We supply machine builders, and several of them want a small six-axis robot arm they can build into their own assembly and test cells. It should reach 605 mm to the wrist centre and carry 4 kg, with the load's centre of mass up to 80 mm in front of the tool face and 50 mm off its centreline. It has to return to a point within ±0.03 mm, swing through at least 300° about its base, and do that at 360°/s or faster. Plan on 1,500 a year.

Space is tight. The base gets 190 x 310 mm of deck, rear connectors included but not the mating plugs. The arm may be 220 mm wide with lifting gear off, and weigh 31 kg at most. Their decks have four M8 threads on a 138 mm square, and two 6 mm pins 144 mm apart, 51 mm in front of the base axis. Tools follow ISO 9409-1-31.5-4-M5. A tool also needs ten signal wires, air for two actuators switched both ways, and one direct air line, all at 4.9 bar. No wire or hose may hang outside the arm, because they snag in these cells. The drives' electronics sit in a separate cabinet.

It works indoors, bolted down behind a guard, at IP40. If power fails it must hold its load, and it must still know where it is when power returns. We're a machine-building shop. Our largest press closes with 150 tonnes, and everything is assembled by hand at benches, so keep that in mind.

---

**What 4 kg asks of each joint**

The tool face sits 70 mm past the wrist centre, so the load hangs 150 mm from J5 and 50 mm off J6. That is 39.2 N x 0.158 m = 6.2 N m at J5 and 39.2 x 0.05 = 2.0 N m at J6. Stretched level, the load alone puts 39.2 x 0.755 = 30 N m on J2. With the arm's own weight I estimate 68 N m there and 29 N m at J3.

**Two nearly equal links that fold**

The reach splits into a 305 mm upper arm and a 300 mm forearm. A 400/205 split reaches as far, but with the elbow folded to 155° its wrist stays about 240 mm from the J2 axis. The near-equal pair comes in to about 140 mm, which matters in a small cell. To make room for the folded forearm, the upper arm is bowed about 34 mm backward and scooped at the front.

**Forks instead of a side-hung arm**

A 108 mm wide arm drum hung beside a post of equal width already takes 216 of the 220 mm, before any cover. So the shoulder is a fork with the arm between its cheeks, and the elbow and wrist repeat the idea. It is 198 mm wide over its covers.

Each fork has the reducer's crossed roller bearing on one side and a thin ball bearing on a hollow pivot on the other. At J2 and J3 one cheek is bolted on, so that the next link can go in sideways. A bolted cheek's bore can stray, so these pivots have 0.6 mm of play, centre themselves in their bearings and are then clamped. The idle inner rings may slide 0.3 mm, which leaves the reducer alone to place the link.

**Gears without backlash**

One arc minute of play in a planetary gear at J1 would move the wrist by 605 x 0.00029 = 0.18 mm, three times the width of the ±0.03 mm band. All six joints therefore use strain wave units.

**Six drives against their loads**

Motors are bought as short-frame servos with a spring-applied brake and a multi-turn encoder.

- J1: 400 W through an equal belt and 80:1, rated 63 N m, peak 137. At 5,700 rpm it turns 5,700 / 80 x 6 = 427°/s, rated 425. I estimate the stretched, loaded arm and its drive at 5.6 kg m², so top speed takes about 0.3 s.
- J2: 400 W directly on 120:1, rated 87 N m against 68. Reducer, adapter and motor are 29 + 8 + 68 = 105 mm long and leave 24 mm at the drum's far end for wiring.
- J3: 200 W through a 30:33 belt and 100:1, rated 40 N m against 29. The belt puts the 1.1 kg motor 139 mm lower than the elbow axis, which saves J2 1.5 N m.
- J4: 100 W through an equal belt and 80:1, rated 16.6 N m against 6.4.
- J5: 50 W through a 25:26 belt and 100:1, rated 7.7 N m. The load and the wrist's own weight take about 6.4, so this is the tightest joint.
- J6: 50 W directly on 50:1, rated 3.7 N m against 2.0.

The J4 motor is shut inside the elbow. A milled aluminium plate with two legs carries its heat to the casting. At an estimated 0.9 K/W, 22 W lifts it 20 K.

**Wires and air through the joints**

A motor in line with J1 would block the only way up the middle. J1 and J4 therefore have hollow reducers with the motor beside them. Aluminium sleeves on the reducers' cases, 25 and 16 mm in the bore, keep the harness off the spinning shafts. At J2, J3 and J5 it passes through the hollow pivots, which have rubber linings.

In one thick jacketed cable the twist would strain the outer cores. The harness is therefore loose fine-stranded PTFE wires and thin screened pairs in a braid, tied on both sides of J1 to J5. J4 turns 270° over 423 mm of free length, about 640° a metre. The air hoses shrink from 4 to 3 mm before they reach it. Two double-solenoid valves in the forearm feed four M5 ports, so that only two hoses have to climb the arm, and the second feeds the direct port.

**Hollow, curved links at 1,500 a year**

Seven links and cheeks are A356, gravity die cast, the five hollow ones round sand cores, and then milled. Cut from solid, the base alone would start as some 19 kg of aluminium. Pressure die casting fails on the press: the base covers about 35,000 mm², and at 60 MPa that needs 2.1 MN, over 200 tonnes. The castings need draft, cores that can be supported and drawn, and risers or chills at heavy places.

The wrist body is small and has seats on three sides, so it is milled from 6061. Pivots and tool flange are turned C45, adapters and sleeves turned 6061. Brackets, the other plates and the base's side cover are laser-cut steel, the lifting plates laser-cut 6061 on milled blocks. The arm's covers are moulded ABS; the largest is about 19,000 mm², about 60 tonnes at 30 MPa.

**Running into the end of travel**

At peak torque the stop pins of J1, J2 and J3 carry 137 / 0.067 = 2.0 kN, 167 / 0.052 = 3.2 kN and 82 / 0.0395 = 2.1 kN. Each ends on an aluminium buffer whose cross-section stands this without yielding. In a crash the buffer is crushed into the spare width of its groove and is then replaced. The J1 pin strikes a steel block that lies between two buffers, which leaves J1 its full ±170°.

**Hand assembly and getting back in**

Wrist and forearm are built first, then bolted to the elbow through its rear hatch. The J1 reducer joins shoulder to base. The upper arm goes into the shoulder and the elbow into the upper arm, each before its cheek closes the fork. The harness is laid while the arm is open and parts at plugs in the base and behind the near arm cover.

Belts are tensioned by sliding the motor plates in slots. A side cover on the base reaches the J1 belt and the backup cells; a plugged window in the elbow reaches the J4 belt. J1 to J3 are zeroed with a 4 mm pin through reamed holes in neighbouring links, and the J3 hole is then plugged. Two plates lift the arm, each bolted to a pad on the shoulder over an 18 mm block. The pads sit 204 mm up and the folded arm's mass centre, by my estimate, about 325 mm, so with eyes in the pads themselves the arm could roll over in its sling. The plates carry their eyes up to 430 mm, 105 mm above that centre. Because unfolding raises it, the arm must be lifted folded, and from a spreader bar at least 210 mm wide, which keeps the slings off the covers. The plates come off before the arm runs.

**Against the brief**

- Reach: met, 305 + 300 = 605 mm.
- Payload: met on rated torque at every joint; J2 to J5 rest on estimated link weights.
- Repeatability of ±0.03 mm: to be tested.
- Base swing and speed: met, 340° against 300° and 425°/s against 360°/s.
- Mass: not shown. The model's 28 kg is an entered figure, only 3 kg under the limit. The pieces must be added up and the first arm weighed.
- Width: met, 198 of 220 mm. Deck space: met, 166 x 273 of 190 x 310 mm.
- Deck holes, pins and tool flange: met, on a 138 mm square, 144 mm apart and 51 mm in front, and with four M5 on 31.5 mm.
- Ten signals, two switched actuators and a direct line: met, at sockets and ports on the forearm. Air flow at 4.9 bar: to be tested.
- Nothing outside the arm: met from the base to the forearm, missed beyond it. The J6 motor fills the way to the flange, so the tool's own wires and hoses leave the forearm and pass J5 and J6 outside. Before release they need a way through the inside of the wrist, unless the buyer allows them outside there. That means a hollow J6 reducer with the motor beside it and less turn than the present ±360°, and J5's load must then be worked out again.
- IP40: to be tested. The test wire is 1 mm thick, and a 1 mm gap that comes out wide lets it in, so the J1 seam and the forks of shoulder and elbow have 0.5 mm. The widest seam between two links is J4's, at 0.8 mm. J3's 4 mm zeroing hole would open into the arm's belt channel whenever the elbow swings clear of it, so a rubber plug closes it.
- Power failure: every joint has a brake, and a battery-backed board keeps the encoders counting. How long its cells last at 6 x 0.1 = 0.6 mA must be worked out. Brake holding under full load: to be tested.
- Press: met, about 60 of 150 tonnes. Bench assembly: to be tried on the first arm. 1,500 a year is about six a working day, and the bench hours for that aren't worked out yet.

The model does not yet have the way through the wrist: the J6 motor still fills it.

Some weak spots stay open. The links themselves touch about 1° past J2's rear limit and 2° past J3's limits, before the buffers have done much, so in a full-speed crash there the castings take the rest. The links need more room there, or these joints earlier stops. J5's 4 mm stop pin has no buffer and will bend or shear in a runaway; it must become thicker and get one. J4 and J6 have no hard stop and rely on the controller. Both turn more than 360°, so J4, at 540°, needs a stop with one trailing dog, and J6, at 720°, one with two. The hoses have little twist to spare at J4 and need more free length, and the J6 encoder lead is bent tighter than usual and needs a wider loop. The shoulder cheek's heavy front may hold a void, so the first castings should be sectioned there.

design.py (build123d, millimetres) builds the pieces and their assembly, and ends with product, the parts list, where each made piece names the folder of its shop programs. Part 1 of 5:

FILE: design.py
"""Six-axis industrial arm: 605 mm reach, 4 kg payload."""
import math
from collections import namedtuple
from functools import cache

from build123d import *


# ---------------------------------------------------------------- kinds of machined features
# side: the way the feature opens. level, top: coordinates along that axis. Points are the two other coordinates in order.
# An outline is a list of corners (u, v, radius).
Flat = namedtuple("Flat", "name side level top corners")
Pocket = namedtuple("Pocket", "name side level top outline")
Bore = namedtuple("Bore", "name side level top d at lead", defaults=((0, 0), 0))
Groove = namedtuple("Groove", "name side level top at radius width angles")
Drilled = namedtuple("Drilled", "name side level points d depth head top sink", defaults=(0, None, 0))
Tapped = namedtuple("Tapped", "name side level points d depth")
Reamed = namedtuple("Reamed", "name side level points d depth")


def polar(d, angles, at=(0, 0)):
    """Points on a circle of diameter d."""
    return [(at[0] + d / 2 * math.cos(math.radians(a)), at[1] + d / 2 * math.sin(math.radians(a))) for a in angles]


def spaced(count, first=0):
    return tuple(first + 360 * k / count for k in range(count))


def oblong(u0, v0, u1, v1, r):
    return [(u0, v0, r), (u1, v0, r), (u1, v1, r), (u0, v1, r)]


def turned(points, angle, at=(0, 0)):
    """Points or corners turned about the origin, then moved to at."""
    c, s = math.cos(math.radians(angle)), math.sin(math.radians(angle))
    return [(at[0] + p[0] * c - p[1] * s, at[1] + p[0] * s + p[1] * c, *p[2:]) for p in points]


# ---------------------------------------------------------------- axes and pose
J2_HEIGHT = 345
ARM_LENGTH = 305
J4_OFFSET = 10
FOREARM_LENGTH = 300
FLANGE_FACE = 70
POSE = {"J1": 0, "J2": -22, "J3": 150, "J4": 0, "J5": 52, "J6": 0}  # from upright, forward positive
LIMITS = {"J1": (-170, 170), "J2": (-120, 120), "J3": (-125, 155), "J4": (-270, 270), "J5": (-120, 120), "J6": (-360, 360)}
J2_AT, J3_AT, J4_AT = (0, J2_HEIGHT), (0, ARM_LENGTH), (J4_OFFSET, 0)

# ---------------------------------------------------------------- screws and fits
PITCH = {2: 0.4, 2.5: 0.45, 3: 0.5, 4: 0.7, 5: 0.8, 8: 1.25}
CLEAR = {2: 2.4, 2.5: 2.9, 3: 3.4, 4: 4.5, 5: 5.5, 8: 9}  # ISO 273, medium
CAP_HEAD = {2: (3.8, 1.5), 2.5: (4.5, 2), 3: (5.5, 2.5), 4: (7, 3), 5: (8.5, 4), 8: (13, 6)}  # ISO 4762: head, key
SINK_M3 = 6.72  # ISO 10642
WASHER = (4.3, 9, 0.8)  # ISO 7089 M4
DRILL_POINT = 140
TAP_RUNOUT = 3  # pitches drilled past a thread
LEAD = 0.5  # lead-in chamfer
EDGE_BREAK = 0.35  # on the open edges of machined faces; it is cut, but not drawn
SLIP = 0.03  # clearance of a turned pilot; the reducers, h7 as bought, sit in H7 bores of their nominal size
TRUE_FIT = 0.02  # of the two pilots between a motor and the gear that it drives directly: 0.02 off centre at most
SEAT_GRIP = 0.03  # N7, for an idle bearing's outer ring; it lies captive between its shoulder and the pivot's
IDLE_FLOAT = 0.3  # its inner ring, held by the balls, slides on the pivot, so that the reducer's bearing alone places the link
PIN_GRIP, SEAL_GRIP, LIP_GRIP = 0.02, 0.2, 0.4  # interference of pressed pins, of a seal's rubber rim, and of its lip
DOWEL_D, DOWEL_LENGTH = 4, 10
# Screws of gears, motors, pulleys, pivots and cheeks take thread locker, and the faces of the reducers liquid gasket

# ---------------------------------------------------------------- servomotors in short frames, built to the arm maker's order
Motor = namedtuple("Motor", "flats corners flange_flats flange_d flange_t pcd angles screw tapped pilot pilot_h shaft shaft_l stator brake encoder encoder_d socket_x socket_z")
MOTOR_400 = Motor(80, 74, 90, 89, 6, 82, spaced(6), 4, False, 40, 2.5, 14, 21, 38, 20, 10, 40, 21, -63)
MOTOR_200 = Motor(60, 66, 60, 74, 7, 66, spaced(4, 45), 4, True, 40, 2.5, 11, 16, 54, 23, 13, 44, 30, -83)
MOTOR_100 = Motor(38, 46, 38, 46, 6, 39, spaced(4, 45), 3, True, 22, 2, 8, 16, 46, 18, 12, 28, 19, -70)
MOTOR_50 = Motor(34, 42, 34, 42, 6, 35, spaced(4, 45), 3, True, 20, 2, 8, 8.5, 32, 16, 12, 30, 17, -38)
# Pulleys and wave generators are keyed. An end screw draws each pulley against its shaft's shoulder.
KEYS = {14: (5, 3, 10), 11: (4, 2.5, 10), 8: (3, 1.8, 6)}  # DIN 6885 B, by shaft: square, depth in the shaft, length; 8 mm servo shafts take the 3 mm key
Seat = namedtuple("Seat", "d shoulder tip")
SHAFT_COLLAR, COLLAR_PROUD = 2, 0.3  # a shoulder, over its shaft's diameter and past its housing
END_WASHER, END_GAP = (5, 2), 0.3  # over the shaft's diameter, thick; the shaft ends short of the washer
SOCKET_APART = 6.5  # power and encoder sockets, from the motor's middle plane
POWER_SOCKET, ENCODER_SOCKET = (6, 10.3, 7.3), (3, 11.6, 4.6)  # Micro-Fit 2x3 and JST GH 8: deep, wide, high

# ---------------------------------------------------------------- strain wave units, measured from the hub's face
Gear = namedtuple("Gear", "hub_d hub_pcd hub_angles screw od pcd angles front back body_d length mesh_d lid shaft_d bore shaft_from shaft_to")
SIDE_FREE = (20, 60, 120, 160, 200, 240, 300, 340)
GEAR_1 = Gear(85, 77, spaced(12, 15), 4, 110, 102, spaced(12, 15), 12, 21, 90, 41, 63.5, 3, 42, 29, -16, 38.5)
GEAR_2 = Gear(85, 77, spaced(12, 15), 4, 110, 102, spaced(12, 15), 12, 21, 90, 29, 63.5, 3, 24, 0, 4, 26)
GEAR_3 = Gear(70, 62, spaced(12, 22), 3, 90, 84, spaced(12, 15), 11, 19, 72, 36, 50.8, 3, 14, 0, -21, 32)
GEAR_4 = Gear(60, 54, SIDE_FREE, 3, 80, 74, SIDE_FREE, 13, 20, 64, 32, 43.2, 3, 28, 19, -22, 29.5)
GEAR_5 = Gear(49, 44, spaced(6, 30), 3, 70, 64, spaced(8, 22.5), 9.5, 13, 52, 15.5, 35.6, 2, 10, 0, 3, 23)
GEAR_6 = Gear(38, 30, (75, 105, 165, 195, 255, 285), 3, 64, 57, (15, 45, 135, 165, 195, 225, 315, 345), 8, 13.5, 47, 25, 35.6, 9, 14, 0, 16, 26.5)
GEAR_GAP = 0.3
GEAR_THREAD = 7.5  # depth of the tapped holes
GEAR_5_PILOT = 58
MOUTH = {GEAR_1: 43, GEAR_2: 62, GEAR_4: 29, GEAR_6: 37}  # H7 in the case's back, for the spigot of a cable sleeve or a motor adapter
SPIGOT, J6_SPIGOT = 2, 1.5
INPUT_SEATS = {GEAR_3: Seat(11, -8, GEAR_3.shaft_from), GEAR_5: Seat(8, GEAR_5.length + COLLAR_PROUD, GEAR_5.shaft_to)}
# The J5 input runs in a ball bearing on each side of its cam; 73 N of belt pull put 45 and 118 N on them.
Ball = namedtuple("Ball", "number journal od width z")
J5_HUB_BALL, J5_CASE_BALL = Ball(685, 5, 11, 5, -2.5), Ball(6800, 10, 19, 5, 9.7)
BALL_WALL = 2
J1_PULLEY_SCREWS, J4_PULLEY_SCREWS = polar(35.5, spaced(6)), polar(23.4, spaced(4))
J1_SLEEVE_SCREWS, J4_SLEEVE_SCREWS = polar(52, spaced(3)), [(x, y) for y in (15, -15) for x in (-12, 12)]
J6_ADAPTER_SCREWS = polar(41.5, spaced(2))
J2_ADAPTER_T, J6_ADAPTER_T = 8, 4
J2_SEAL, J6_SEAL = (14, 24, 5), (38, 48, 4)  # lip seals: shaft, bore, width
J2_ORING, PORT_ORING = (67, 1.5), (5.5, 1)  # bore, cord
PORT_SEAT = (7.7, 0.75)  # across, deep: a quarter of the cord is squeezed
J6_ACCESS = 7  # through the J6 hub to the motor's end screw
SLEEVE_FLANGE = 2

# ---------------------------------------------------------------- toothed belts HTD 3M
Belt = namedtuple("Belt", "gear_teeth motor_teeth teeth width face rim")
BELT_1, BELT_3, BELT_4, BELT_5 = Belt(52, 52, 94, 9, 10, 1), Belt(33, 30, 127, 9, 10, 0.8), Belt(34, 34, 57, 6, 7, 0.8), Belt(26, 25, 87, 6, 6.6, 0.6)
BELT_PITCH, BELT_BACK, BELT_LAND = 3, 0.8, 0.38
BELT_TOOTH = [(0.35, 1.15), (0.65, 0.94), (0.95, 0)]
GROOVE_WIDTH, GROOVE_DEPTH = 2, 1.3


def belt_layout(belt):
    """Pitch radii at gear and motor, the slope of the runs, and the centre distance."""
    r1, r2 = (n * BELT_PITCH / (2 * math.pi) for n in belt[:2])
    free = belt.teeth * BELT_PITCH - math.pi * (r1 + r2)
    centres = (free + math.sqrt(free ** 2 - 8 * (r1 - r2) ** 2)) / 4
    return r1, r2, math.asin((r1 - r2) / centres), centres


# ---------------------------------------------------------------- idle bearings on hollow pivots
# The J5 seats are bored in line. The J2 and J3 pivots sit in bolted cheeks, whose bores may stray by 0.2: they have play there,
# centre themselves in their bearings, and are then clamped by their flanges (six M3 hold 3 kN across).
Pivot = namedtuple("Pivot", "journal od width bore pilot reach flange_d flange_t pcd angles play hole")
PIVOT_2 = Pivot(70, 90, 10, 64, 74, 9, 90, 3, 82, spaced(6), 0.6, 3.6)
PIVOT_3 = Pivot(50, 65, 7, 44, 53, 10, 66, 2.5, 60, spaced(6, 10), 0.6, 3.6)
PIVOT_5 = Pivot(45, 55, 6, 40, 56, 9.5, 69, 2.5, 63, spaced(4, 45), SLIP, CLEAR[3])
GROMMET_WALL, GROMMET_FLANGE, GROMMET_BARB = 1, 2, 0.4

# ---------------------------------------------------------------- stops
# The stops of J1 to J3 meet 0.2 to 0.6 degrees past the limits. Each ends on an aluminium buffer that stands the drive's peak torque (2.0, 3.2 and 2.1 kN).
# In a crash the buffer is upset into the spare width of its groove, which limits the force; it is then changed.
# Each is long enough to stop the loaded arm and its spinning drive from top speed before it fills the groove.
# The links themselves meet 1 degree past the rear limit of J2 and 2 degrees past those of J3, when the buffers have taken 5 and 9 J.
Stop = namedtuple("Stop", "radius d length sunk play angle")
STOP_1, STOP_2, STOP_3, STOP_5 = Stop(67, 12, 32, 24, 0.2, 180), Stop(52, 8, 35, 29.5, 0.8, 270), Stop(39.5, 8, 30, 24.5, 0.8, 0), Stop(33, DOWEL_D, DOWEL_LENGTH, 7, 2, 270)
STOP_AT = {stop: polar(2 * stop.radius, [stop.angle])[0] for stop in (STOP_1, STOP_2, STOP_3, STOP_5)}
Buffer = namedtuple("Buffer", "length width t wall")  # long ones lean on the outer wall (1); the short one of J3 is a strut, and spares its thin rim (-1)
BUFFERS = {STOP_1: Buffer(45, 5.3, 10, 1), STOP_2: Buffer(40, 6.5, 5, 1), STOP_3: Buffer(16, 6.5, 5, -1)}
STOP_GROOVE, BUFFER_GAP, BUFFER_GLUE = 5.5, 0.2, 0.05
# The J1 pin strikes the fin of a block, which can slide between its two buffers in a curved groove of the base; the shoulder keeps it down.
STOP_WIDTH, STOP_SWEEP, STOP_FIN = 10, 25, (10, 19.5)  # the block; degrees each way; its fin: thick, top
STOP_SUNK, STOP_LAND = 2, (57.5, 79)  # the groove, below the deck; the cast land round it: from radius, degrees each way

# ---------------------------------------------------------------- mastering
# J1 to J3 are zeroed by a ground pin that passes through a reamed hole in one link into one in the next, with the brake off and the link leant against it.
# Each hole is cut in the set-up of its reducer's pilot. After a loss of battery the pin finds the encoder's turn, and the old zero holds exactly.
GAUGE_HOLE, GAUGE_POSE = (4, 5), {"J1": 0, "J2": -90, "J3": 150}  # across, deep
J1_GAUGE, J2_GAUGE, J3_GAUGE = [(79, 0)], [(50, 40)], [(-38, 40)]  # in shoulder, upper arm and elbow

# ---------------------------------------------------------------- anchors of the harness
# Every tie is captive: it passes through the closed tunnel of a mount, or lies in two notches behind the head of a tongue.
TIE_MOUNT, TIE_BRIDGE, TIE_TUNNEL = (9, 13.5, 5), 5.6, (1, 2.6)  # the tunnel: from the screw; floor, roof
TIE_WAY, TIE_NOTCH, TONGUE_HEAD = 4, 1.5, 4  # for a tie of up to 3.6 mm
BRACKET_T, BRACKET_TONGUE = 1.5, (6, 8, 13)  # in the forearm; the tongue's near face from the axis, width, straight length
TONGUE_CAP_WALL = 0.8  # rubber between a harness and the edges of a tongue's head
J1_SLEEVE, J4_SLEEVE = (60, 73, 25), (46, 72, 16)  # flange, length, bore


def arc_degrees(stop, length):
    return math.degrees(length / stop.radius)


def curved_bar(back, front, start, end, nose=0):
    """The outline of a bar between two radii and two angles; a round nose stands on its end."""
    def side(r, corner):
        return [*turned([(r, 0, 0)], start), *turned([(r / math.cos(math.radians(end - start) / 2), 0, r)], (start + end) / 2), *turned([(r, nose, corner)], end)]
    return side(back, nose) + side(front, nose and abs(back - front) - nose)[::-1]


def groove_width(stop):
    return (STOP_WIDTH if stop is STOP_1 else stop.d) + stop.play


def buffer_sweep(stop):
    """From a buffer's struck face to the centre of its nose, which fills the end of its groove."""
    return arc_degrees(stop, BUFFERS[stop].length - groove_width(stop) / 2)


def buffer_angles(stop, joint, more=0):
    """Where the struck faces of a groove's two buffers lie."""
    if stop is STOP_1:
        return tuple(way * (STOP_SWEEP + arc_degrees(stop, BUFFER_GLUE) + more) for way in (-1, 1))
    return tuple(stop.angle + limit + way * (arc_degrees(stop, stop.d / 2 + BUFFER_GAP) + more) for limit, way in zip(LIMITS[joint], (-1, 1)))


def padded_groove(stop, joint, side, face, depth, at):
    return Groove("stop groove", side, face - depth, face, at, stop.radius, groove_width(stop), buffer_angles(stop, joint, buffer_sweep(stop)))


# ---------------------------------------------------------------- base
FOOT_HALF, FOOT_CORNER, FOOT_SEAT = 80, 9, 17
FOOT_BOLT = 69
FOOT_HOLES = [(x, y) for x in (-FOOT_BOLT, FOOT_BOLT) for y in (-FOOT_BOLT, FOOT_BOLT)]
FOOT_PINS = [(-51, -72), (-51, 72)]
FOOT_FLARE = [(79, 36), (81, 27), (88, 22), (115, 18)]  # radius, height
BARREL_R, BARREL_FOOT_R, BARREL_WALL = 83, 78.4, 8
J1_SEAM = 181.5
BASE_TOP = J1_SEAM - 0.5  # a gap that keeps out the 1 mm test wire, as in the forks
BASE_FLOOR = 8  # seat of the bottom plate
BOX_HALF, BOX_END, BOX_EAVES, BOX_RIDGE, BOX_BLEND = 70, 147, 166, 170, 8
FOOT_RECESS = [(-92, 55.5, 3), (-62, 55.5, 6.5), (-44, 68, 6.5), (-44, 92, 3), (-92, 92, 3)]  # round a front bolt and its pin
SCALLOP = (49, 89, 11, 77)  # room for a rear bolt: from x, to x, deep, up to z
J1_HUB_Z = J1_SEAM - GEAR_1.back
DECK_TOP, DECK_UNDER = J1_HUB_Z + 3, J1_HUB_Z - 10
DECK_HOLE = 60
J1_MOTOR_AT, J1_MOTOR_Z, J1_PLATE_T = (belt_layout(BELT_1)[3], 0), 123, 4
J1_PLATE_SCREWS = [(14, -48), (14, 48), (97, -37.5), (97, 37.5)]
J1_TONGUE = (9, 12, 75)  # its near face from the axis, width, straight length
BASE_EARTH, LUG_T = (114, -37), 0.8
J1_GROOVE = padded_groove(STOP_1, "J1", "+Z", DECK_TOP - STOP_SUNK + BUFFERS[STOP_1].t, BUFFERS[STOP_1].t, (0, 0))
SIDE_COVER_AT, SIDE_COVER_T, SIDE_COVER_OUTLINE = (103, 121), 1.5, oblong(-36, -39, 36, 39, 9)  # on the box, opposite the bolted cheeks
SIDE_COVER_SCREWS = [(x, z) for x in (-29, 29) for z in (-32, 32)]
SIDE_WINDOW = oblong(-27, -30, 27, 30, 12)  # to the J1 belt and the cells
BOLT_SEAT, BOLT_SEAT_HEIGHT = 55, 8  # the cutter: the seats are flat for 9 mm round each bolt, and open through the top of the flare
BOTTOM_SCREWS = polar(139, (75, 150, 210, 285)) + [(136, -58), (136, 58)]
BOTTOM_OUTLINE = [(-75, -75, 74), (20, -75, 60), (50, -61, 20), (88, -61, 20), (100, -67, 10), (146, -67, 4), (146, 67, 4), (100, 67, 10), (88, 61, 20), (50, 61, 20), (20, 75, 60), (-75, 75, 74)]
BOTTOM_T = 3
PANEL_T, PANEL_OUTLINE = 4, oblong(-68, 9, 68, 161, 4)
PANEL_SCREWS = [(y, z) for y in (-63, 63) for z in (16, 108, 154)]
MAIN_SOCKET_AT, MAIN_SOCKET = (-36, 61), (42, 64, 39)  # wide, high, proud
MAIN_SOCKET_TAIL = (30, 52, 9)  # its insert
MAIN_ROWS = ("U", "V", "W", "PE", "bond", "BK+", "BK-", "supply screen", "5V", "GND", "data screen", "SD+", "SD-")  # one column an axis; earths lie between power and signals
MAIN_SOCKET_SCREWS = [(y, z) for y in (-15, 15) for z in (-36, 36)]
ROUND_SOCKETS = {"signal": ((8, 66), 20), "brake release": ((40, 78), 12), "battery": ((42, 56), 8)}  # place, thread
SOCKET_PITCH, SOCKET_TAIL, LOCK_NUT_T = 1, 8, 3
AIR_INLETS, AIR_INLET_D = [(12, 34), (38, 34)], 12
EARTH_AT, EARTH_NUT = (-50, 130), (5, 8, 4.7)  # a stud: the strap to the base under its head, the site's lug between its two nuts
BOARD_AT, BOARD_SIZE, BOARD_T, BOARD_LIFT = (10, 122), (90, 52), 1.6, 8
BOARD_HOLES = [(x, y) for x in (-41, 41) for y in (-22, 22)]
BOARD_PEG_HOLES = [(x, y + row) for x, y in ((-22.2, 6), (24.2, -6)) for row in (2, -16)]  # for the cell holders
BASE_CUTS = [
    Drilled("bench bolt holes", "-Z", -1.5, FOOT_HOLES, CLEAR[8], FOOT_SEAT + 4),
    Flat("sole", "-Z", 0, -3, (-FOOT_HALF - 2, -FOOT_HALF - 2, FOOT_HALF + 2, FOOT_HALF + 2)),
    Pocket("seat of the bottom plate", "-Z", BASE_FLOOR, -1, [(-75.5, -75.5, 74), (20, -75.5, 60), (50, -61.5, 20), (82, -61.5, 1), (82, -85, 11), (165, -85, 11), (165, 85, 11), (82, 85, 11), (82, 61.5, 1), (50, 61.5, 20), (20, 75.5, 60), (-75.5, 75.5, 74)]),
    *[Bore("motor plate boss", "-Z", J1_MOTOR_Z + J1_PLATE_T, J1_MOTOR_Z, 15, p) for p in J1_PLATE_SCREWS],
    Tapped("motor plate threads", "-Z", J1_MOTOR_Z + J1_PLATE_T, J1_PLATE_SCREWS, 5, 11),
    Bore("seat of the earth lug", "-Z", J1_MOTOR_Z + J1_PLATE_T, J1_MOTOR_Z, 15, BASE_EARTH),
    Tapped("earth thread", "-Z", J1_MOTOR_Z + J1_PLATE_T, [BASE_EARTH], 4, 12),
    Tapped("bottom plate threads", "-Z", BASE_FLOOR, BOTTOM_SCREWS, 3, 7.5),
    Flat("rim", "+Z", BASE_TOP, BASE_TOP + 4, (-BARREL_R - 2, -BARREL_R - 2, BARREL_R + 2, BARREL_R + 2)),
    Bore("deck", "+Z", DECK_TOP, DECK_TOP + 3, GEAR_1.od + 3),
    Bore("J1 hub pilot", "+Z", J1_HUB_Z, DECK_TOP, GEAR_1.hub_d, lead=LEAD),
    Bore("shaft hole", "+Z", DECK_UNDER - 3, J1_HUB_Z, DECK_HOLE),
    Drilled("J1 hub screw holes", "+Z", J1_HUB_Z, polar(GEAR_1.hub_pcd, GEAR_1.hub_angles), CLEAR[4], 13),
    J1_GROOVE,
    Reamed("J1 gauge hole", "+Z", BASE_TOP, turned(J1_GAUGE, GAUGE_POSE["J1"]), *GAUGE_HOLE),
]
BASE_BACK_FACE = Bore("seat of the hub screws", "-Z", DECK_UNDER, DECK_UNDER - 4, 86)
BASE_REAR_FACE = Flat("rear face", "+X", BOX_END, BOX_END + 4, (-BOX_HALF - 2, 0, BOX_HALF + 2, BOX_RIDGE + 2))
BASE_PIN_HOLES = Reamed("locating pin holes", "-Z", 0, FOOT_PINS, 6, FOOT_SEAT + 3)
BASE_SEATS = [Bore("bolt seat", "+Z", FOOT_SEAT, FOOT_SEAT + BOLT_SEAT_HEIGHT, BOLT_SEAT, (x, way * y)) for x, y in ((-FOOT_HALF - 2, FOOT_HALF + 2), (FOOT_BOLT, FOOT_HALF + 7)) for way in (-1, 1)]
BASE_REAR_HOLES = Tapped("connector plate threads", "+X", BOX_END, PANEL_SCREWS, 3, 7)
BASE_SIDE_HOLES = Tapped("side cover threads", "+Y", BOX_HALF, turned(SIDE_COVER_SCREWS, 0, SIDE_COVER_AT), 3, BARREL_WALL + 1.5)

# ---------------------------------------------------------------- covers
COVER_WALL, COVER_FLOOR = 2.2, 3  # wall; what lies under a screw head
COVER_BOSS, COVER_RECESS, COVER_THREAD = 9.4, 6.4, 6.5
GATE_RIB = 1.3  # a cover is gated into a rib that overhangs the casting's seat, so that the vestige stands free

# ---------------------------------------------------------------- shoulder; rows: z, half length, half width, fullness
CHEEK_R = 60.5
SHOULDER_ROWS = [(177, 82.8, 82.6, 2), (207, 85, 87.5, 2), (232, 85, 91, 2.1), (255, 82, 93, 2.25), (280, 70, 97, 3), (310, 62.5, 101, 5.5), (J2_HEIGHT, CHEEK_R, 106, 9)]
SHOULDER_SIDE, SHOULDER_GAP, SHOULDER_SPLIT, SHOULDER_LEDGE = 81, 54.5, -43, 207.5
FAR_FLANK = [82.6, 87.5, 91, 92.6, 93.8, 95, 97]  # half widths of those rows at the fixed cheek, which is cast smooth up to its round cover
HUB_COVER_Y, HUB_COVER_R, HUB_COVER_RIM, HUB_COVER_CROWN = 91, 54.6, 5, 8
HUB_COVER_SCREWS = polar(97, spaced(4, 45), J2_AT)
HUB_RECESS = GEAR_2.hub_pcd + 10  # for the heads of the hub screws
SADDLE = [(-100, 232), (-84, 251), (-70, 259), (-56, 264), (-42, 265.5), (-27, 263), (-12, 256.5), (12, 242), (50, 217.5), (100, 186)]
SADDLE_HALF, SADDLE_FILLET, SADDLE_BROW = 63.5, 22, 8
SHOULDER_CROWN = [(SHOULDER_LEDGE + 0.5, 6.5), (232, 10), (255, 12.5), (280, 15), (310, 17.5), (J2_HEIGHT, 18)]  # the cover's height
SHOULDER_COVER_SCREWS = polar(109, (35, 107, 181), J2_AT) + [(51, 306), (-45, 273), (38, 247), (-14, 214)]
LUG = [(-78, J1_SEAM + 1, 0), (-99, J1_SEAM + 1.5, 1), (-98, 202, 14), (-78, 217, 0)]
LUG_HALF, LUG_BLEND = 7, 4
EYE_AT, EYE_SEAT = (16, 204), 83  # a lifting plate is bolted to each pad, and carries its eye above the mass centre
EYE_PAD, EYE_PAD_HOLE = [(4, 191.4, 11.9), (50, 193, 11.2), (50, 215, 11.2), (4, 216.6, 11.9)], (40, 204)
EYE_NOTCH = (0, 54, 218.5)  # cheek and cover step over the pad: from x, to x, up to z
LIFT_AT, LIFT_BLOCK_T, LIFT_T = (28, 204), 18, 6  # a block holds each plate clear of the covers
LIFT_EYE, LIFT_EYE_D = 226, 14  # above the pad's screws; for a shackle
LIFT_FACE = EYE_SEAT + LIFT_BLOCK_T + LIFT_T
LIFT_HOLES = [((EYE_AT[0] - LIFT_AT[0], 0), CLEAR[8]), ((EYE_PAD_HOLE[0] - LIFT_AT[0], 0), CLEAR[5])]
SHOULDER_CHEEK_SCREWS, SHOULDER_DOWELS = [(-63.5, 251), (-63.5, 217.5), (13, 231), (25.5, 226)], [(-63.5, 234), (34.5, 222.5)]
CHEEK_FLANGE = 5.5  # what lies under a cheek screw's head
SHOULDER_WINDOW = [(-29, 225, 5), (6, 225, 5), (6, 239, 5), (-18, 252, 5), (-29, 252, 5)]
SHOULDER_CHANNEL = [(-31, 224.5, 8), (30, 224.5, 8), (54, 393, 46), (-54, 393, 46)]
SHOULDER_CHANNEL_Y, SHOULDER_TIE, SHOULDER_EARTH = -65, (-21, 280), (16, 282)
DRUM_HALF = 54
J2_HUB_Y = DRUM_HALF + GEAR_2.back
J2_MOTOR_Y = J2_HUB_Y - GEAR_2.length - J2_ADAPTER_T
J2_SOCKET_ANGLE = 60  # the motor's sockets face up the arm's open neck


def ledge(gap, top):
    """Everything above the shoulder's ledge and its eye pad."""
    x0, x1, z0, z1 = EYE_NOTCH[0] - gap, EYE_NOTCH[1] + gap, SHOULDER_LEDGE + gap, EYE_NOTCH[2] + gap
    return [(-105, z0, 9), (x0 - 1, z0, 8.5), (x0 + 8, z1, 12), (x1 - 8, z1, 12), (x1 + 1, z0, 8.5), (105, z0, 9), (105, top, 9), (-105, top, 9)]


J2_GAUGE_MATE = turned(J2_GAUGE, GAUGE_POSE["J2"], J2_AT)
EYE_PAD_FACE = oblong(3, 191, 53, 224, 12.5)
SHOULDER_CUTS = [
    Flat("underside", "-Z", J1_SEAM, J1_SEAM - 6, (-86, -86, 86, 86)),
    Bore("J1 case pilot", "-Z", J1_SEAM + 21, J1_SEAM, GEAR_1.body_d, lead=LEAD),
    Tapped("J1 case threads", "-Z", J1_SEAM, polar(GEAR_1.pcd, GEAR_1.angles), 4, 8.5),
    Reamed("stop pin hole", "-Z", J1_SEAM, [STOP_AT[STOP_1]], STOP_1.d - PIN_GRIP, STOP_1.sunk + 0.3),
    Reamed("J1 gauge hole", "-Z", J1_SEAM, J1_GAUGE, GAUGE_HOLE[0], 20),
    Pocket("seat of the cheek", "-Y", SHOULDER_SPLIT, -110, ledge(0, 420)),
    Pocket("near eye pad", "-Y", -EYE_SEAT, -91, EYE_PAD_FACE),
    Tapped("near pad thread", "-Y", -EYE_SEAT, [EYE_PAD_HOLE], 5, 10),
    Tapped("near eye thread", "-Y", -EYE_SEAT, [EYE_AT], 8, 15),
    Tapped("cheek threads", "-Y", SHOULDER_SPLIT, SHOULDER_CHEEK_SCREWS, 5, 13),
    Reamed("dowel holes", "-Y", SHOULDER_SPLIT, SHOULDER_DOWELS, DOWEL_D - PIN_GRIP, 5.5),
    Bore("inner face", "-Y", SHOULDER_GAP, SHOULDER_GAP - 3, 130, J2_AT),
    Bore("room for the J2 case", "-Y", J2_HUB_Y - 7, SHOULDER_GAP, GEAR_2.od + 2, J2_AT),
    Bore("J2 hub pilot", "-Y", J2_HUB_Y, J2_HUB_Y - 7, GEAR_2.hub_d, J2_AT, LEAD),
    Bore("mouth of the J2 gauge hole", "-Y", SHOULDER_GAP + 1.5, SHOULDER_GAP - 1, 8, *J2_GAUGE_MATE),
    Reamed("J2 gauge hole", "-Y", SHOULDER_GAP + 1.5, J2_GAUGE_MATE, GAUGE_HOLE[0], 17),
    Bore("seat of the cover", "+Y", HUB_COVER_Y, FAR_FLANK[-1] + 1, 2 * HUB_COVER_R + 0.8, J2_AT),
    Bore("seat of the hub screws", "+Y", SHOULDER_SIDE, HUB_COVER_Y, HUB_RECESS, J2_AT),
    Bore("way to the J2 gauge hole", "+Y", SHOULDER_GAP + 17, FAR_FLANK[-1], 5, *J2_GAUGE_MATE),
    Pocket("far eye pad", "+Y", EYE_SEAT, 91, EYE_PAD_FACE),
    Tapped("far pad thread", "+Y", EYE_SEAT, [EYE_PAD_HOLE], 5, 10),
    Tapped("far eye thread", "+Y", EYE_SEAT, [EYE_AT], 8, 15),
    Drilled("J2 hub screw holes", "+Y", SHOULDER_SIDE, polar(GEAR_2.hub_pcd, GEAR_2.hub_angles, J2_AT), CLEAR[4], 8),
    Tapped("cover threads", "+Y", HUB_COVER_Y, HUB_COVER_SCREWS, 3, COVER_THREAD),
]
J2_PIVOT_Y = -DRUM_HALF - PIVOT_2.reach
J2_GROOVE = padded_groove(STOP_2, "J2", "+Y", -SHOULDER_GAP, STOP_GROOVE, J2_AT)
SHOULDER_CHEEK_CUTS = [
    Flat("joint face", "+Y", SHOULDER_SPLIT, SHOULDER_SPLIT + 4, (-85, 200, 85, 275)),
    Bore("inner face", "+Y", -SHOULDER_GAP, 3 - SHOULDER_GAP, 130, J2_AT),
    J2_GROOVE,
    Reamed("dowel holes", "+Y", SHOULDER_SPLIT, SHOULDER_DOWELS, DOWEL_D + SLIP, 6),
    Flat("seat of the cover", "-Y", -SHOULDER_SIDE, -SHOULDER_SIDE - 4, (-65, 200, 65, 410)),
    Bore("seat of the pivot", "-Y", J2_PIVOT_Y, SHOULDER_CHANNEL_Y - 1, PIVOT_2.flange_d + 1, J2_AT),
    Bore("pivot bore", "-Y", 1 - SHOULDER_GAP, J2_PIVOT_Y, PIVOT_2.pilot, J2_AT, LEAD),
    Bore("seat of the tie mount", "-Y", SHOULDER_CHANNEL_Y + 0.5, SHOULDER_CHANNEL_Y - 1, 19, SHOULDER_TIE),
    Bore("seat of the earth lug", "-Y", SHOULDER_CHANNEL_Y + 0.5, SHOULDER_CHANNEL_Y - 1, 19, SHOULDER_EARTH),
    Tapped("tie mount and earth threads", "-Y", SHOULDER_CHANNEL_Y + 0.5, [SHOULDER_TIE, SHOULDER_EARTH], 3, 5.8),
    Tapped("pivot threads", "-Y", J2_PIVOT_Y, polar(PIVOT_2.pcd, PIVOT_2.angles, J2_AT), 3, 11),
    Drilled("cheek screw holes", "-Y", SHOULDER_SPLIT - CHEEK_FLANGE, SHOULDER_CHEEK_SCREWS, CLEAR[5], 7, 10, -SHOULDER_SIDE),
    Tapped("cover threads", "-Y", -SHOULDER_SIDE, SHOULDER_COVER_SCREWS, 3, COVER_THREAD),
]

# ---------------------------------------------------------------- upper arm: J2 at the origin, J3 on +z, bowed toward +x
DRUM_R, ARM_END_R = 60, 48.5
ARM_FRONT = [(-42, 45), (-30, 70), (-21, 98), (-15.5, 130), (-14.5, 165), (-17, 196), (-24, 228), (-34, 258)]
ARM_REAR = [(66, 62), (74, 98), (79.5, 132), (82, 168), (80, 212), (72, 254), (59, 291)]
ARM_EDGE = [(0, 0), (22, 0), (40, 0.1), (50, 1), (58, 3), (64, 5.5), (69, 8.5)]  # y, and how far the outline is drawn in there
ARM_SIDE, ARM_GAP, ARM_BOSS, ARM_SPLIT, ARM_LEDGE = 65, 52, 48.5, -42, 70
ARM_FLARE = [(42, 65.5), (70, 59.3), (96, 55.8), (130, 53.6)]  # distance from the J3 motor, y
WEB_TOP = [(-34, 120), (-15, 160), (-6, 178), (5, 193), (20, 201.5), (34, 203.5), (50, 200), (64, 189.5), (77, 172), (100, 130)]
SCOOP_ROWS = [(46, -45, 30), (60, -31, 38), (77, -20, 43), (100, -11, 47), (130, -6.5, 52), (165, -6, 56), (200, -6, 58)]  # z, deepest x, half width
J3_BELT_ANGLE = -76.3  # from J3 toward its motor
J3_MOTOR_AT = polar(2 * belt_layout(BELT_3)[3], [J3_BELT_ANGLE], J3_AT)[0]
ARM_SPINE = [J3_AT, (23.5, 237), J3_MOTOR_AT]
ARM_COVER_RINGS = [(0, 42), (4, 40.8), (8, 37.6), (11.2, 32), (13.4, 24), (14.6, 15), (15, 6)]  # height, half width
ARM_COVER_SCREWS = polar(75, (37, 157), J3_AT) + [(-14.5, 243), (57, 255), (-3, 174), (69, 186)]
ARM_CHANNEL_R, ARM_CHANNEL_Y, ARM_SEAT_Y = 38.5, 59, 58
ARM_CHEEK_SCREWS, ARM_DOWELS = [(-18, 78), (59, 78), (-3, 127), (68, 127)], [(-9, 102), (67, 102)]
ARM_NECK = [(-30, 20, 0), (-2, 96, 20), (0, 165, 0), (68, 165, 0), (74, 132, 10), (54, 20, 0)]
ARM_BRIDGE, ARM_BRIDGE_Y = (76, 98, 10), -21  # across the neck, open to the hand until the cheek goes on: from z, to z, thick
ARM_LOW_TIE, ARM_HIGH_TIE, ARM_EARTH = (22, 87), (26, 226), (46, 88)
J3_TAKE_UP = 1.5  # outward from the belt's nominal centres
J3_HUB_Y, J3_PLATE_T, J3_BELT_Y = 53, 3, 70
J3_PLATE_SLOTS = [(x, y) for x in (-42, -56) for y in (-23, 23)]
J3_PLATE_SCREWS = turned(J3_PLATE_SLOTS, J3_BELT_ANGLE, J3_MOTOR_AT)
J3_HUB_SCREWS = polar(GEAR_3.hub_pcd, GEAR_3.hub_angles, J3_AT)
UPPER_ARM_CUTS = [
    Flat("seat of the cover", "+Y", ARM_SIDE, ARM_SIDE + 5, (-55, 110, 90, 360)),
    Pocket("drive end of the drum", "+Y", DRUM_HALF, ARM_SIDE + 5, oblong(-80, -80, 90, ARM_LEDGE, 11)),
    Bore("J2 case pilot", "+Y", DRUM_HALF - 12, DRUM_HALF, GEAR_2.body_d, lead=LEAD),
    Tapped("J2 case threads", "+Y", DRUM_HALF, polar(GEAR_2.pcd, GEAR_2.angles), 4, 12),
    Reamed("J2 gauge hole", "+Y", DRUM_HALF, J2_GAUGE, *GAUGE_HOLE),
    Pocket("seat of the motor plate", "+Y", ARM_SEAT_Y, ARM_SIDE + 1, turned([(-66, -30.3, 7), (30.3 + J3_TAKE_UP, -30.3, 11), (30.3 + J3_TAKE_UP, 30.3, 11), (-66, 30.3, 7)], J3_BELT_ANGLE, J3_MOTOR_AT)),
    Tapped("motor plate threads", "+Y", ARM_SEAT_Y, J3_PLATE_SCREWS, 3, 7.5),
    Drilled("J3 shaft hole", "+Y", ARM_CHANNEL_Y + 1, [J3_AT], GEAR_3.shaft_d + 2, 9),
    Drilled("J3 hub screw holes", "+Y", ARM_SEAT_Y, J3_HUB_SCREWS, CLEAR[3], 7, 6, ARM_CHANNEL_Y + 1),
    Tapped("cover threads", "+Y", ARM_SIDE, ARM_COVER_SCREWS, 3, COVER_THREAD),
    Flat("idle end of the drum", "-Y", -DRUM_HALF, -ARM_SIDE - 5, (-65, -65, 75, 75)),
    Pocket("seat of the cheek", "-Y", ARM_SPLIT, -ARM_SIDE - 5, oblong(-65, ARM_LEDGE, 100, 370, 11)),
    Bore("bearing seat", "-Y", PIVOT_2.width - DRUM_HALF, -DRUM_HALF, PIVOT_2.od - SEAT_GRIP, lead=LEAD),
    Bore("cable opening", "-Y", 15 - DRUM_HALF, PIVOT_2.width - DRUM_HALF, PIVOT_2.od - 5),
    Reamed("stop pin hole", "-Y", -DRUM_HALF, [STOP_AT[STOP_2]], STOP_2.d - PIN_GRIP, STOP_2.sunk + 0.3),
    *[Bore(f"seat of the {name}", "-Y", ARM_BRIDGE_Y, ARM_BRIDGE_Y - 2, d, p) for name, d, p in (("tie mount", 19, ARM_LOW_TIE), ("earth lug", 19, ARM_EARTH))],
    Tapped("tie mount and earth threads", "-Y", ARM_BRIDGE_Y, [ARM_LOW_TIE, ARM_EARTH], 3, 5.8),
    Tapped("cheek threads", "-Y", ARM_SPLIT, ARM_CHEEK_SCREWS, 5, 12),
    Reamed("dowel holes", "-Y", ARM_SPLIT, ARM_DOWELS, DOWEL_D - PIN_GRIP, 5.5),
    Bore("inner face", "-Y", ARM_BOSS, ARM_BOSS - 3, 104, J3_AT),
    Bore("J3 hub pilot", "-Y", J3_HUB_Y, ARM_BOSS, GEAR_3.hub_d, J3_AT, LEAD),
    Reamed("J3 gauge hole", "-Y", ARM_GAP, turned(J3_GAUGE, GAUGE_POSE["J3"], J3_AT), GAUGE_HOLE[0], ARM_CHANNEL_Y - ARM_GAP + 1),
]
J3_GROOVE = padded_groove(STOP_3, "J3", "+Y", -ARM_BOSS, STOP_GROOVE, J3_AT)
ARM_CHEEK_CUTS = [
    Flat("joint face", "+Y", ARM_SPLIT, ARM_SPLIT + 4, (-40, 65, 90, 215)),
    Bore("inner face", "+Y", -ARM_BOSS, 3 - ARM_BOSS, 104, J3_AT),
    J3_GROOVE,
    Reamed("dowel holes", "+Y", ARM_SPLIT, ARM_DOWELS, DOWEL_D + SLIP, 6),
    Flat("seat of the cover", "-Y", -ARM_SIDE, -ARM_SIDE - 5, (-55, 110, 90, 360)),
    Bore("seat of the pivot", "-Y", -ARM_SEAT_Y, -ARM_CHANNEL_Y - 1, PIVOT_3.flange_d + 0.6, J3_AT),
    Bore("pivot bore", "-Y", 1 - ARM_BOSS, -ARM_SEAT_Y, PIVOT_3.pilot, J3_AT, LEAD),
    Bore("seat of the tie mount", "-Y", -ARM_SEAT_Y, -ARM_CHANNEL_Y - 1, 19, ARM_HIGH_TIE),
    Tapped("tie mount thread", "-Y", -ARM_SEAT_Y, [ARM_HIGH_TIE], 3, 7.5),
    Tapped("pivot threads", "-Y", -ARM_SEAT_Y, polar(PIVOT_3.pcd, PIVOT_3.angles, J3_AT), 3, 12.5),
    Drilled("cheek screw holes", "-Y", ARM_SPLIT - CHEEK_FLANGE, ARM_CHEEK_SCREWS, CLEAR[5], 7, 9.5, -ARM_SIDE),
    Tapped("cover threads", "-Y", -ARM_SIDE, ARM_COVER_SCREWS, 3, COVER_THREAD),
]

# ---------------------------------------------------------------- elbow: J3 at the origin, J4 along +z, top toward +x
ELBOW_TOP, ELBOW_SIDE, ELBOW_R, ELBOW_WALL, ELBOW_FULL = 54, 48, 52, 4.2, 7
J4_SEAM = 162
ELBOW_ROWS = [(0, -50, 58), (35, -50, 55.5), (70, -48.5, 50.5), (100, -45.5, 48.3), (122, -42, 47.7), (142, -38, 47.6), (J4_SEAM + 4, -33.4, 47.5)]  # z, belly, half width
FORE_REAR = J4_SEAM + 0.8 - FOREARM_LENGTH
J4_HUB_Z = FOREARM_LENGTH + FORE_REAR - GEAR_4.back
BULKHEAD_Z, BULKHEAD_HOLE = J4_HUB_Z - 7, 44
J3_SEAT_Y = J3_HUB_Y - GEAR_3.back
HATCH_Z, HATCH_Y, HATCH_X = -24, (-39.5, 27.5), (-31, 39)
CAP_SCREWS = [(x, y) for x in (-37.5, 42.5) for y in (-26, 14)]
PAD_Z, PAD_SIZE, PAD_HOLES, PAD_TOP = 40, (42, 18), 20, ELBOW_TOP + 1.5
PAD_OUTLINE = oblong(-PAD_SIZE[0] / 2, PAD_Z - PAD_SIZE[1] / 2, PAD_SIZE[0] / 2, PAD_Z + PAD_SIZE[1] / 2, 8.9)
J4_BELT_ANGLE, J4_PLATE_HEIGHT, J4_PLATE_T, J4_TAKE_UP = 215, 32.5, 5, 1.1
J4_MOTOR_AT = polar(2 * belt_layout(BELT_4)[3], [J4_BELT_ANGLE], J4_AT)[0]
J4_MOTOR_Z = BULKHEAD_Z - J4_PLATE_HEIGHT
J4_PLATE_SCREWS = polar(66.4, (145, 270), J4_AT)
IDLE_BOSS_END = PIVOT_3.od / 2 + 4  # the boss of the J3 bearing ends short of the J4 brake
BELT_WINDOW_AT, BELT_WINDOW_D, BELLY_SLOPE = (-43.8, -6, 111), 38, 9  # in the belly: fingers lead the J4 belt on, and a gauge reads its tension
ELBOW_RIB, ELBOW_EARTH = (31, -20, 11), (35, -33)  # the rib takes the stop pin and the earth screw: from x, to y, to z
ELBOW_TIE, TIE_STANDOFF = (43.5, 0), 30  # far forward, so that the harness has a long way to J3 and to J4
# J4 is zeroed by a two-pin gauge across its seam, on the turn at which the harness lies untwisted behind the cap
J4_GAUGE_Z = (141, -132)  # in the bellies of elbow and forearm
GAUGE_SEAT_X = -37
ELBOW_CUTS = [
    Flat("drive side", "+Y", ELBOW_SIDE, ELBOW_SIDE + 12, (-55, -55, 58, 125)),
    Bore("room for the J3 case", "+Y", J3_SEAT_Y, ELBOW_SIDE, GEAR_3.od + 1),
    Bore("J3 case pilot", "+Y", J3_SEAT_Y - 19, J3_SEAT_Y, GEAR_3.body_d, lead=LEAD),
    Tapped("J3 case threads", "+Y", J3_SEAT_Y, polar(GEAR_3.pcd, GEAR_3.angles), 3, 9.5),
    Reamed("J3 gauge hole", "+Y", ELBOW_SIDE, J3_GAUGE, *GAUGE_HOLE),
    Flat("idle side", "-Y", -ELBOW_SIDE, -ELBOW_SIDE - 12, (-55, -55, 58, 125)),
    Bore("bearing seat", "-Y", PIVOT_3.width - ELBOW_SIDE, -ELBOW_SIDE, PIVOT_3.od - SEAT_GRIP, lead=LEAD),
    Bore("cable opening", "-Y", 11 - ELBOW_SIDE, PIVOT_3.width - ELBOW_SIDE, PIVOT_3.od - 4),
    Reamed("stop pin hole", "-Y", -ELBOW_SIDE, [STOP_AT[STOP_3]], STOP_3.d - PIN_GRIP, STOP_3.sunk + 0.3),
    Flat("front face", "+Z", J4_SEAM, J4_SEAM + 5, (-40, -52, 58, 52)),
    Bore("room for the J4 case", "+Z", J4_HUB_Z + 3, J4_SEAM, GEAR_4.od + 1.5, J4_AT),
    Bore("J4 hub pilot", "+Z", J4_HUB_Z, J4_HUB_Z + 3, GEAR_4.hub_d, J4_AT, LEAD),
    Bore("shaft hole", "+Z", BULKHEAD_Z - 3, J4_HUB_Z, BULKHEAD_HOLE, J4_AT),
    Drilled("J4 hub screw holes", "+Z", J4_HUB_Z, polar(GEAR_4.hub_pcd, GEAR_4.hub_angles, J4_AT), CLEAR[3], 10),
    Tapped("motor plate threads", "+Z", J4_HUB_Z + 3, J4_PLATE_SCREWS, 4, 13),
    Drilled("standoff screw hole", "+Z", J4_HUB_Z + 3, [ELBOW_TIE], CLEAR[3], 12),
    Pocket("seat of the cap", "-Z", HATCH_Z, -ELBOW_R - 1, oblong(-62, HATCH_Y[0], 66, HATCH_Y[1], 11)),
    Tapped("cap and earth threads", "-Z", HATCH_Z, CAP_SCREWS + [ELBOW_EARTH], 3, COVER_THREAD),
    Bore("seat of the gauge", "-X", GAUGE_SEAT_X, GAUGE_SEAT_X - 4, 8, (0, J4_GAUGE_Z[0])),
    Reamed("gauge hole", "-X", GAUGE_SEAT_X, [(0, J4_GAUGE_Z[0])], *GAUGE_HOLE),
    Flat("user pad", "+X", PAD_TOP, PAD_TOP + 3, (-PAD_SIZE[0], PAD_Z - PAD_SIZE[1], PAD_SIZE[0], PAD_Z + PAD_SIZE[1])),
    Tapped("user threads", "+X", PAD_TOP, [(-PAD_HOLES / 2, PAD_Z), (PAD_HOLES / 2, PAD_Z)], 4, 7),
]
ELBOW_BACK_FACE = Bore("seat of the hub screws", "-Z", BULKHEAD_Z, BULKHEAD_Z - 4, 76.5, J4_AT)

# ---------------------------------------------------------------- forearm: J5 at the origin, J4 along z, top toward +x
FORE_R, FORE_SIDE, FORE_GAP = 44, 35, 26
FORE_EDGE = [(0, 0), (14, 0), (26, 0.2), (33, 0.8), (38, 1.8)]
NOTCH_TOP, NOTCH_BOTTOM = -73, -61
FORE_DECK = (27.5, FORE_R + 0.6)  # the services stand on a low deck between the cheeks: half width, top
FORE_COVER_RINGS = [(0, 42.8), (4, 41.7), (8, 39.2), (11.3, 35.4), (13.3, 31), (14, 26)]  # height, half width
FORE_COVER_RISE, FORE_COVER_RAMP = 4, (-52, -30)  # the raised end over the wrist
FORE_COVER_SCREWS = [(0, 39.5), (38, -22), (-38, -22), (33.5, -132), (-33.5, -132)]

FORE_GATE, GATE_RELIEF = (FORE_COVER_SCREWS[1][0] - COVER_BOSS / 2, FORE_COVER_SCREWS[1][1]), (5, 0.6)  # a dimple under the vestige of the cover's gate: diameter, depth
FORE_TIE, FORE_EARTH = (0, -58), (19, -50)
WRIST_HALF, J5_HUB_Y = 25.5, 22
J5_SEAT_Y = J5_HUB_Y + GEAR_5.front
J5_BELT_ANGLE, J5_PLATE_T, J5_BELT_Y = -103, 2.5, 41.8
J5_MOTOR_AT = polar(2 * belt_layout(BELT_5)[3], [J5_BELT_ANGLE])[0]
J5_PLATE_SLOTS = [(-3, -27), (26, -4)]
J5_PLATE_SCREWS = turned(J5_PLATE_SLOTS, 0, J5_MOTOR_AT)
SERVICE_X, SERVICE_T, SERVICE_OUTLINE = 39.5, 7, (-19, -130, 28, -98)
SERVICE_SCREWS = [(-13, -126), (8, -126), (24, -112)]
VALVE_PORTS, DIRECT_PORT = [(y, z) for y in (-5, 4) for z in (-107, -116)], (-13.5, -111.5)
VALVE_SCREWS = [(13, -107), (13, -116)]
TOOL_SOCKET_AT, TOOL_SOCKET_X, TOOL_SOCKET_FLANGE = (12, -86), 43.5, 22
TOOL_SOCKET_SCREWS = [(y, z) for y in (-8, 8) for z in (-8, 8)]
TOOL_SOCKET_SEAT = oblong(-11.5, -16, 11.5, 11.5, 3.2)  # it runs out into the seat of the service panel
FOREARM_CUTS = [
    Flat("drive side", "+Y", FORE_SIDE, FORE_SIDE + 4, (-48, -145, 48, 48)),
    Bore("room for the J5 case", "+Y", J5_SEAT_Y, FORE_SIDE, GEAR_5.od + 0.6),
    Bore("J5 case pilot", "+Y", FORE_GAP - 3, J5_SEAT_Y, GEAR_5_PILOT, lead=LEAD),
    Bore("pivot bore, in line", "+Y", -FORE_SIDE - 2, 3 - FORE_GAP, PIVOT_5.pilot),
    Tapped("J5 case threads", "+Y", J5_SEAT_Y, polar(GEAR_5.pcd, GEAR_5.angles), 3, 8.5),
    Tapped("motor plate threads", "+Y", FORE_SIDE, J5_PLATE_SCREWS, 3, 7.5),
    Tapped("drive cover threads", "+Y", FORE_SIDE, FORE_COVER_SCREWS, 3, 5.8),
    Drilled("gate relief", "+Y", FORE_SIDE, [FORE_GATE], *GATE_RELIEF),
    Flat("idle side", "-Y", -FORE_SIDE, -FORE_SIDE - 4, (-48, -145, 48, 48)),
    Tapped("pivot threads", "-Y", -FORE_SIDE, polar(PIVOT_5.pcd, PIVOT_5.angles), 3, 12),
    Reamed("stop pin hole", "-Y", -FORE_SIDE, [STOP_AT[STOP_5]], STOP_5.d - PIN_GRIP, 11),
    Tapped("idle cover, tie and earth threads", "-Y", -FORE_SIDE, FORE_COVER_SCREWS + [FORE_TIE, FORE_EARTH], 3, 5.8),
    Drilled("gate relief", "-Y", -FORE_SIDE, [(-FORE_GATE[0], FORE_GATE[1])], *GATE_RELIEF),
    Flat("rear face", "-Z", FORE_REAR, FORE_REAR - 5, (-48, -40, 48, 40)),
    Bore("J4 case pilot", "-Z", FORE_REAR + 13, FORE_REAR, GEAR_4.body_d, lead=LEAD),
    Tapped("J4 case threads", "-Z", FORE_REAR, polar(GEAR_4.pcd, GEAR_4.angles), 3, 6.2),
    Pocket("fork, upper half", "+X", -1, FORE_R + 1, oblong(-FORE_GAP, -58, FORE_GAP, 60, 6.5)),
    Pocket("seat of the service panel", "+X", SERVICE_X, FORE_R + 1, oblong(*(v + g for v, g in zip(SERVICE_OUTLINE, (-0.3, -0.3, 0.3, 0.3))), 4.3)),
    Pocket("seat of the tool socket", "+X", TOOL_SOCKET_X, FORE_R + 1, turned(TOOL_SOCKET_SEAT, 0, TOOL_SOCKET_AT)),
    Drilled("tool socket hole", "+X", TOOL_SOCKET_X, [TOOL_SOCKET_AT], 14, 10),
    Tapped("tool socket threads", "+X", TOOL_SOCKET_X, turned(TOOL_SOCKET_SCREWS, 0, TOOL_SOCKET_AT), 2.5, 5),
    Tapped("service panel threads", "+X", SERVICE_X, SERVICE_SCREWS, 3, 9),
    Pocket("fork, lower half", "-X", 0, -FORE_R - 1, oblong(-FORE_GAP, -58, FORE_GAP, 60, 6.5)),
    Reamed("gauge hole", "-X", -FORE_R, [(0, J4_GAUGE_Z[1])], *GAUGE_HOLE),
]

# ---------------------------------------------------------------- wrist: J5 at the origin, J6 along +z
FLANGE_T = 12
J6_HUB_Z = FLANGE_FACE - FLANGE_T
NECK_END = J6_HUB_Z - GEAR_6.back
J6_MOTOR_Z = J6_HUB_Z - GEAR_6.length - J6_ADAPTER_T
WRIST_SIDE_VIEW = [(32, NECK_END, 0), (32, 22.5, 10.5), (38, 11, 38), (38, -17, 50), (21, -49, 24), (-21, -49, 24), (-40, -17, 50), (-40, NECK_END, 0)]
NECK_FROM = 22  # the neck starts on a flat ledge
NECK_PLAN = [(18.5, -WRIST_HALF, 0), (31.5, -16, 31), (31.5, 16, 31), (18.5, WRIST_HALF, 0), (-22, WRIST_HALF, 14), (-40, 9, 8), (-40, -9, 8), (-22, -WRIST_HALF, 14)]
INDEX_SCREW = (-35.5, -6)  # J6 is zeroed by a gauge arm that is pinned to the flange and turned against this head
SEAL_RING_T = 6
WRIST_LEDGE, WRIST_BRACKET_X = -14, -22.8  # beside the motor, inside the idle bearing: the seat of the cable bracket
WRIST_BRACKET_HOLES = [(WRIST_BRACKET_X, z) for z in (-3, 3)]
WRIST_CUTS = [
    Bore("J5 hub pilot", "+Y", J5_HUB_Y, WRIST_HALF, GEAR_5.hub_d, lead=LEAD),
    Bore("bearing seat", "-Y", PIVOT_5.width - WRIST_HALF, -WRIST_HALF, PIVOT_5.od - SEAT_GRIP, lead=LEAD),
    Groove("stop groove", "-Y", 3 - WRIST_HALF, -WRIST_HALF, (0, 0), STOP_5.radius, STOP_5.d + STOP_5.play, tuple(STOP_5.angle + limit for limit in LIMITS["J5"])),
    Bore("seat of the cable bracket", "-Y", WRIST_LEDGE, PIVOT_5.width - WRIST_HALF, PIVOT_5.od - 2),
    Drilled("ways to the hub screws", "-Y", 18, polar(GEAR_5.hub_pcd, GEAR_5.hub_angles), CLEAR[3], 1, 8.5, WRIST_LEDGE),
    Tapped("cable bracket threads", "-Y", WRIST_LEDGE, WRIST_BRACKET_HOLES, 2.5, 7.5),
    Drilled("J5 hub screw holes", "+Y", J5_HUB_Y, polar(GEAR_5.hub_pcd, GEAR_5.hub_angles), CLEAR[3], 3.5),
    Drilled("room for the J5 input bearing", "+Y", J5_HUB_Y, [(0, 0)], J5_HUB_BALL.od + 2 * BALL_WALL + 1, 5),
    Drilled("seats of the hub screws", "-Y", 18, polar(GEAR_5.hub_pcd, GEAR_5.hub_angles), CLEAR[3], 1, sink=SINK_M3),
    Bore("J6 case pilot", "+Z", J6_MOTOR_Z - 0.3, NECK_END, GEAR_6.body_d, lead=LEAD),
    Pocket("room for the motor", "+Z", J6_MOTOR_Z - 61.5, J6_MOTOR_Z, oblong(-18, -17.6, 18, 17.6, 8.2)),
    Pocket("room for the adapter screws", "+Z", J6_MOTOR_Z - 3.2, J6_MOTOR_Z, oblong(-23.4, -5.4, 23.4, 5.4, 4.2)),
    Bore("flute", "+Z", 29, NECK_END, 9, (33.5, 0)),
    Tapped("J6 case threads", "+Z", NECK_END, polar(GEAR_6.pcd, GEAR_6.angles) + [INDEX_SCREW], 3, 10),
]
FLANGE_D, FLANGE_RECESS = 40, (20, 6)  # ISO 9409-1-31.5-4-M5
FLANGE_CUTS = [
    Tapped("tool threads", "+Z", FLANGE_T, polar(31.5, spaced(4, 45)), 5, 8),
    Reamed("tool pin hole", "+Z", FLANGE_T, polar(31.5, [0]), 5, 7),
    Drilled("hub screw holes", "+Z", FLANGE_T - 5, polar(GEAR_6.hub_pcd, GEAR_6.hub_angles), CLEAR[3], 8, 6, FLANGE_T),
]

# ================================================================ modelling helpers
SIDES = {"+X": (1, 0, 0), "-X": (-1, 0, 0), "+Y": (0, 1, 0), "-Y": (0, -1, 0), "+Z": (0, 0, 1), "-Z": (0, 0, -1)}
UP = (Align.CENTER, Align.CENTER, Align.MIN)
DOWN = (Align.CENTER, Align.CENTER, Align.MAX)


def point(side, level, p):
    xyz = list(p[:2])
    xyz.insert("XYZ".index(side[-1]), level)
    return Vector(*xyz)


def spot(side, level, p=(0, 0)):
    """A place on a face, with its z axis pointing out of that side."""
    return Plane(point(side, level, p), x_dir=(0, 1, 0) if side[1] == "X" else (1, 0, 0), z_dir=SIDES[side]).location


def spots(side, level, points):
    return [spot(side, level, p) for p in points]


def corners_of(outline):
    """For each corner of an outline: where its arc starts, its middle, its end and its centre."""
    found = []
    for before, corner, after in zip(outline[-1:] + outline[:-1], outline, outline[1:] + outline[:1]):
        p, r = Vector(*corner[:2]), corner[2]
        a, b = (Vector(*before[:2]) - p).normalized(), (Vector(*after[:2]) - p).normalized()
        half, inward = math.acos(a.dot(b)) / 2, (a + b).normalized()
        found.append([tuple(v)[:2] for v in (p + a * r / math.tan(half), p + inward * (r / math.sin(half) - r), p + b * r / math.tan(half), p + inward * r / math.sin(half))])
    return found


def wire(axis, level, outline):
    corners, edges = [[point(axis, level, p) for p in c] for c in corners_of(outline)], []
    for (start, middle, end, _), following in zip(corners, corners[1:] + corners[:1]):
        if (end - start).length > 1e-6:
            edges.append(Edge.make_three_point_arc(start, middle, end))
        if (following[0] - end).length > 1e-6:
            edges.append(Edge.make_line(end, following[0]))
    return Wire(edges)


def grown(outline, by):
    """An anticlockwise outline moved outward."""
    out = []
    for before, corner, after in zip(outline[-1:] + outline[:-1], outline, outline[1:] + outline[:1]):
        p = Vector(*corner[:2])
        a, b = (p - Vector(*before[:2])).normalized(), (Vector(*after[:2]) - p).normalized()
        p += Vector(a.Y + b.Y, -a.X - b.X) * by / (1 + a.dot(b))
        out.append((p.X, p.Y, corner[2] and corner[2] + by * math.copysign(1, a.cross(b).Z)))
    return out


def prism(axis, start, end, outline, draft=0):
    """An outline drawn from start to end along an axis, widening by the draft angle."""
    if draft:
        return Solid.make_loft([wire(axis, start, outline), wire(axis, end, grown(outline, abs(end - start) * math.tan(math.radians(draft))))], True)
    return Solid.extrude(Face(wire(axis, start, outline)), point(axis, end - start, (0, 0)))


def rod(axis, start, end, d, at=(0, 0), end_d=None):
    """A cylinder or cone from start to end along an axis."""
    base = Plane(spot(("+" if end > start else "-") + axis[-1], start, at))
    return Solid.make_cylinder(d / 2, abs(end - start), base) if end_d is None else Solid.make_cone(d / 2, end_d / 2, abs(end - start), base)


def block(x0, x1, y0, y1, z0, z1):
    return Solid.make_box(abs(x1 - x0), abs(y1 - y0), abs(z1 - z0), Plane((min(x0, x1), min(y0, y1), min(z0, z1))))


def lathed(profile):
    """A solid of revolution about z from corners (diameter, z)."""
    return Solid.revolve(Face(Wire.make_polygon([(d / 2, 0, z) for d, z in profile])), 360, Axis.Z)


def tap_drill(d):
    return round(d - PITCH[d] + 1e-6, 2)
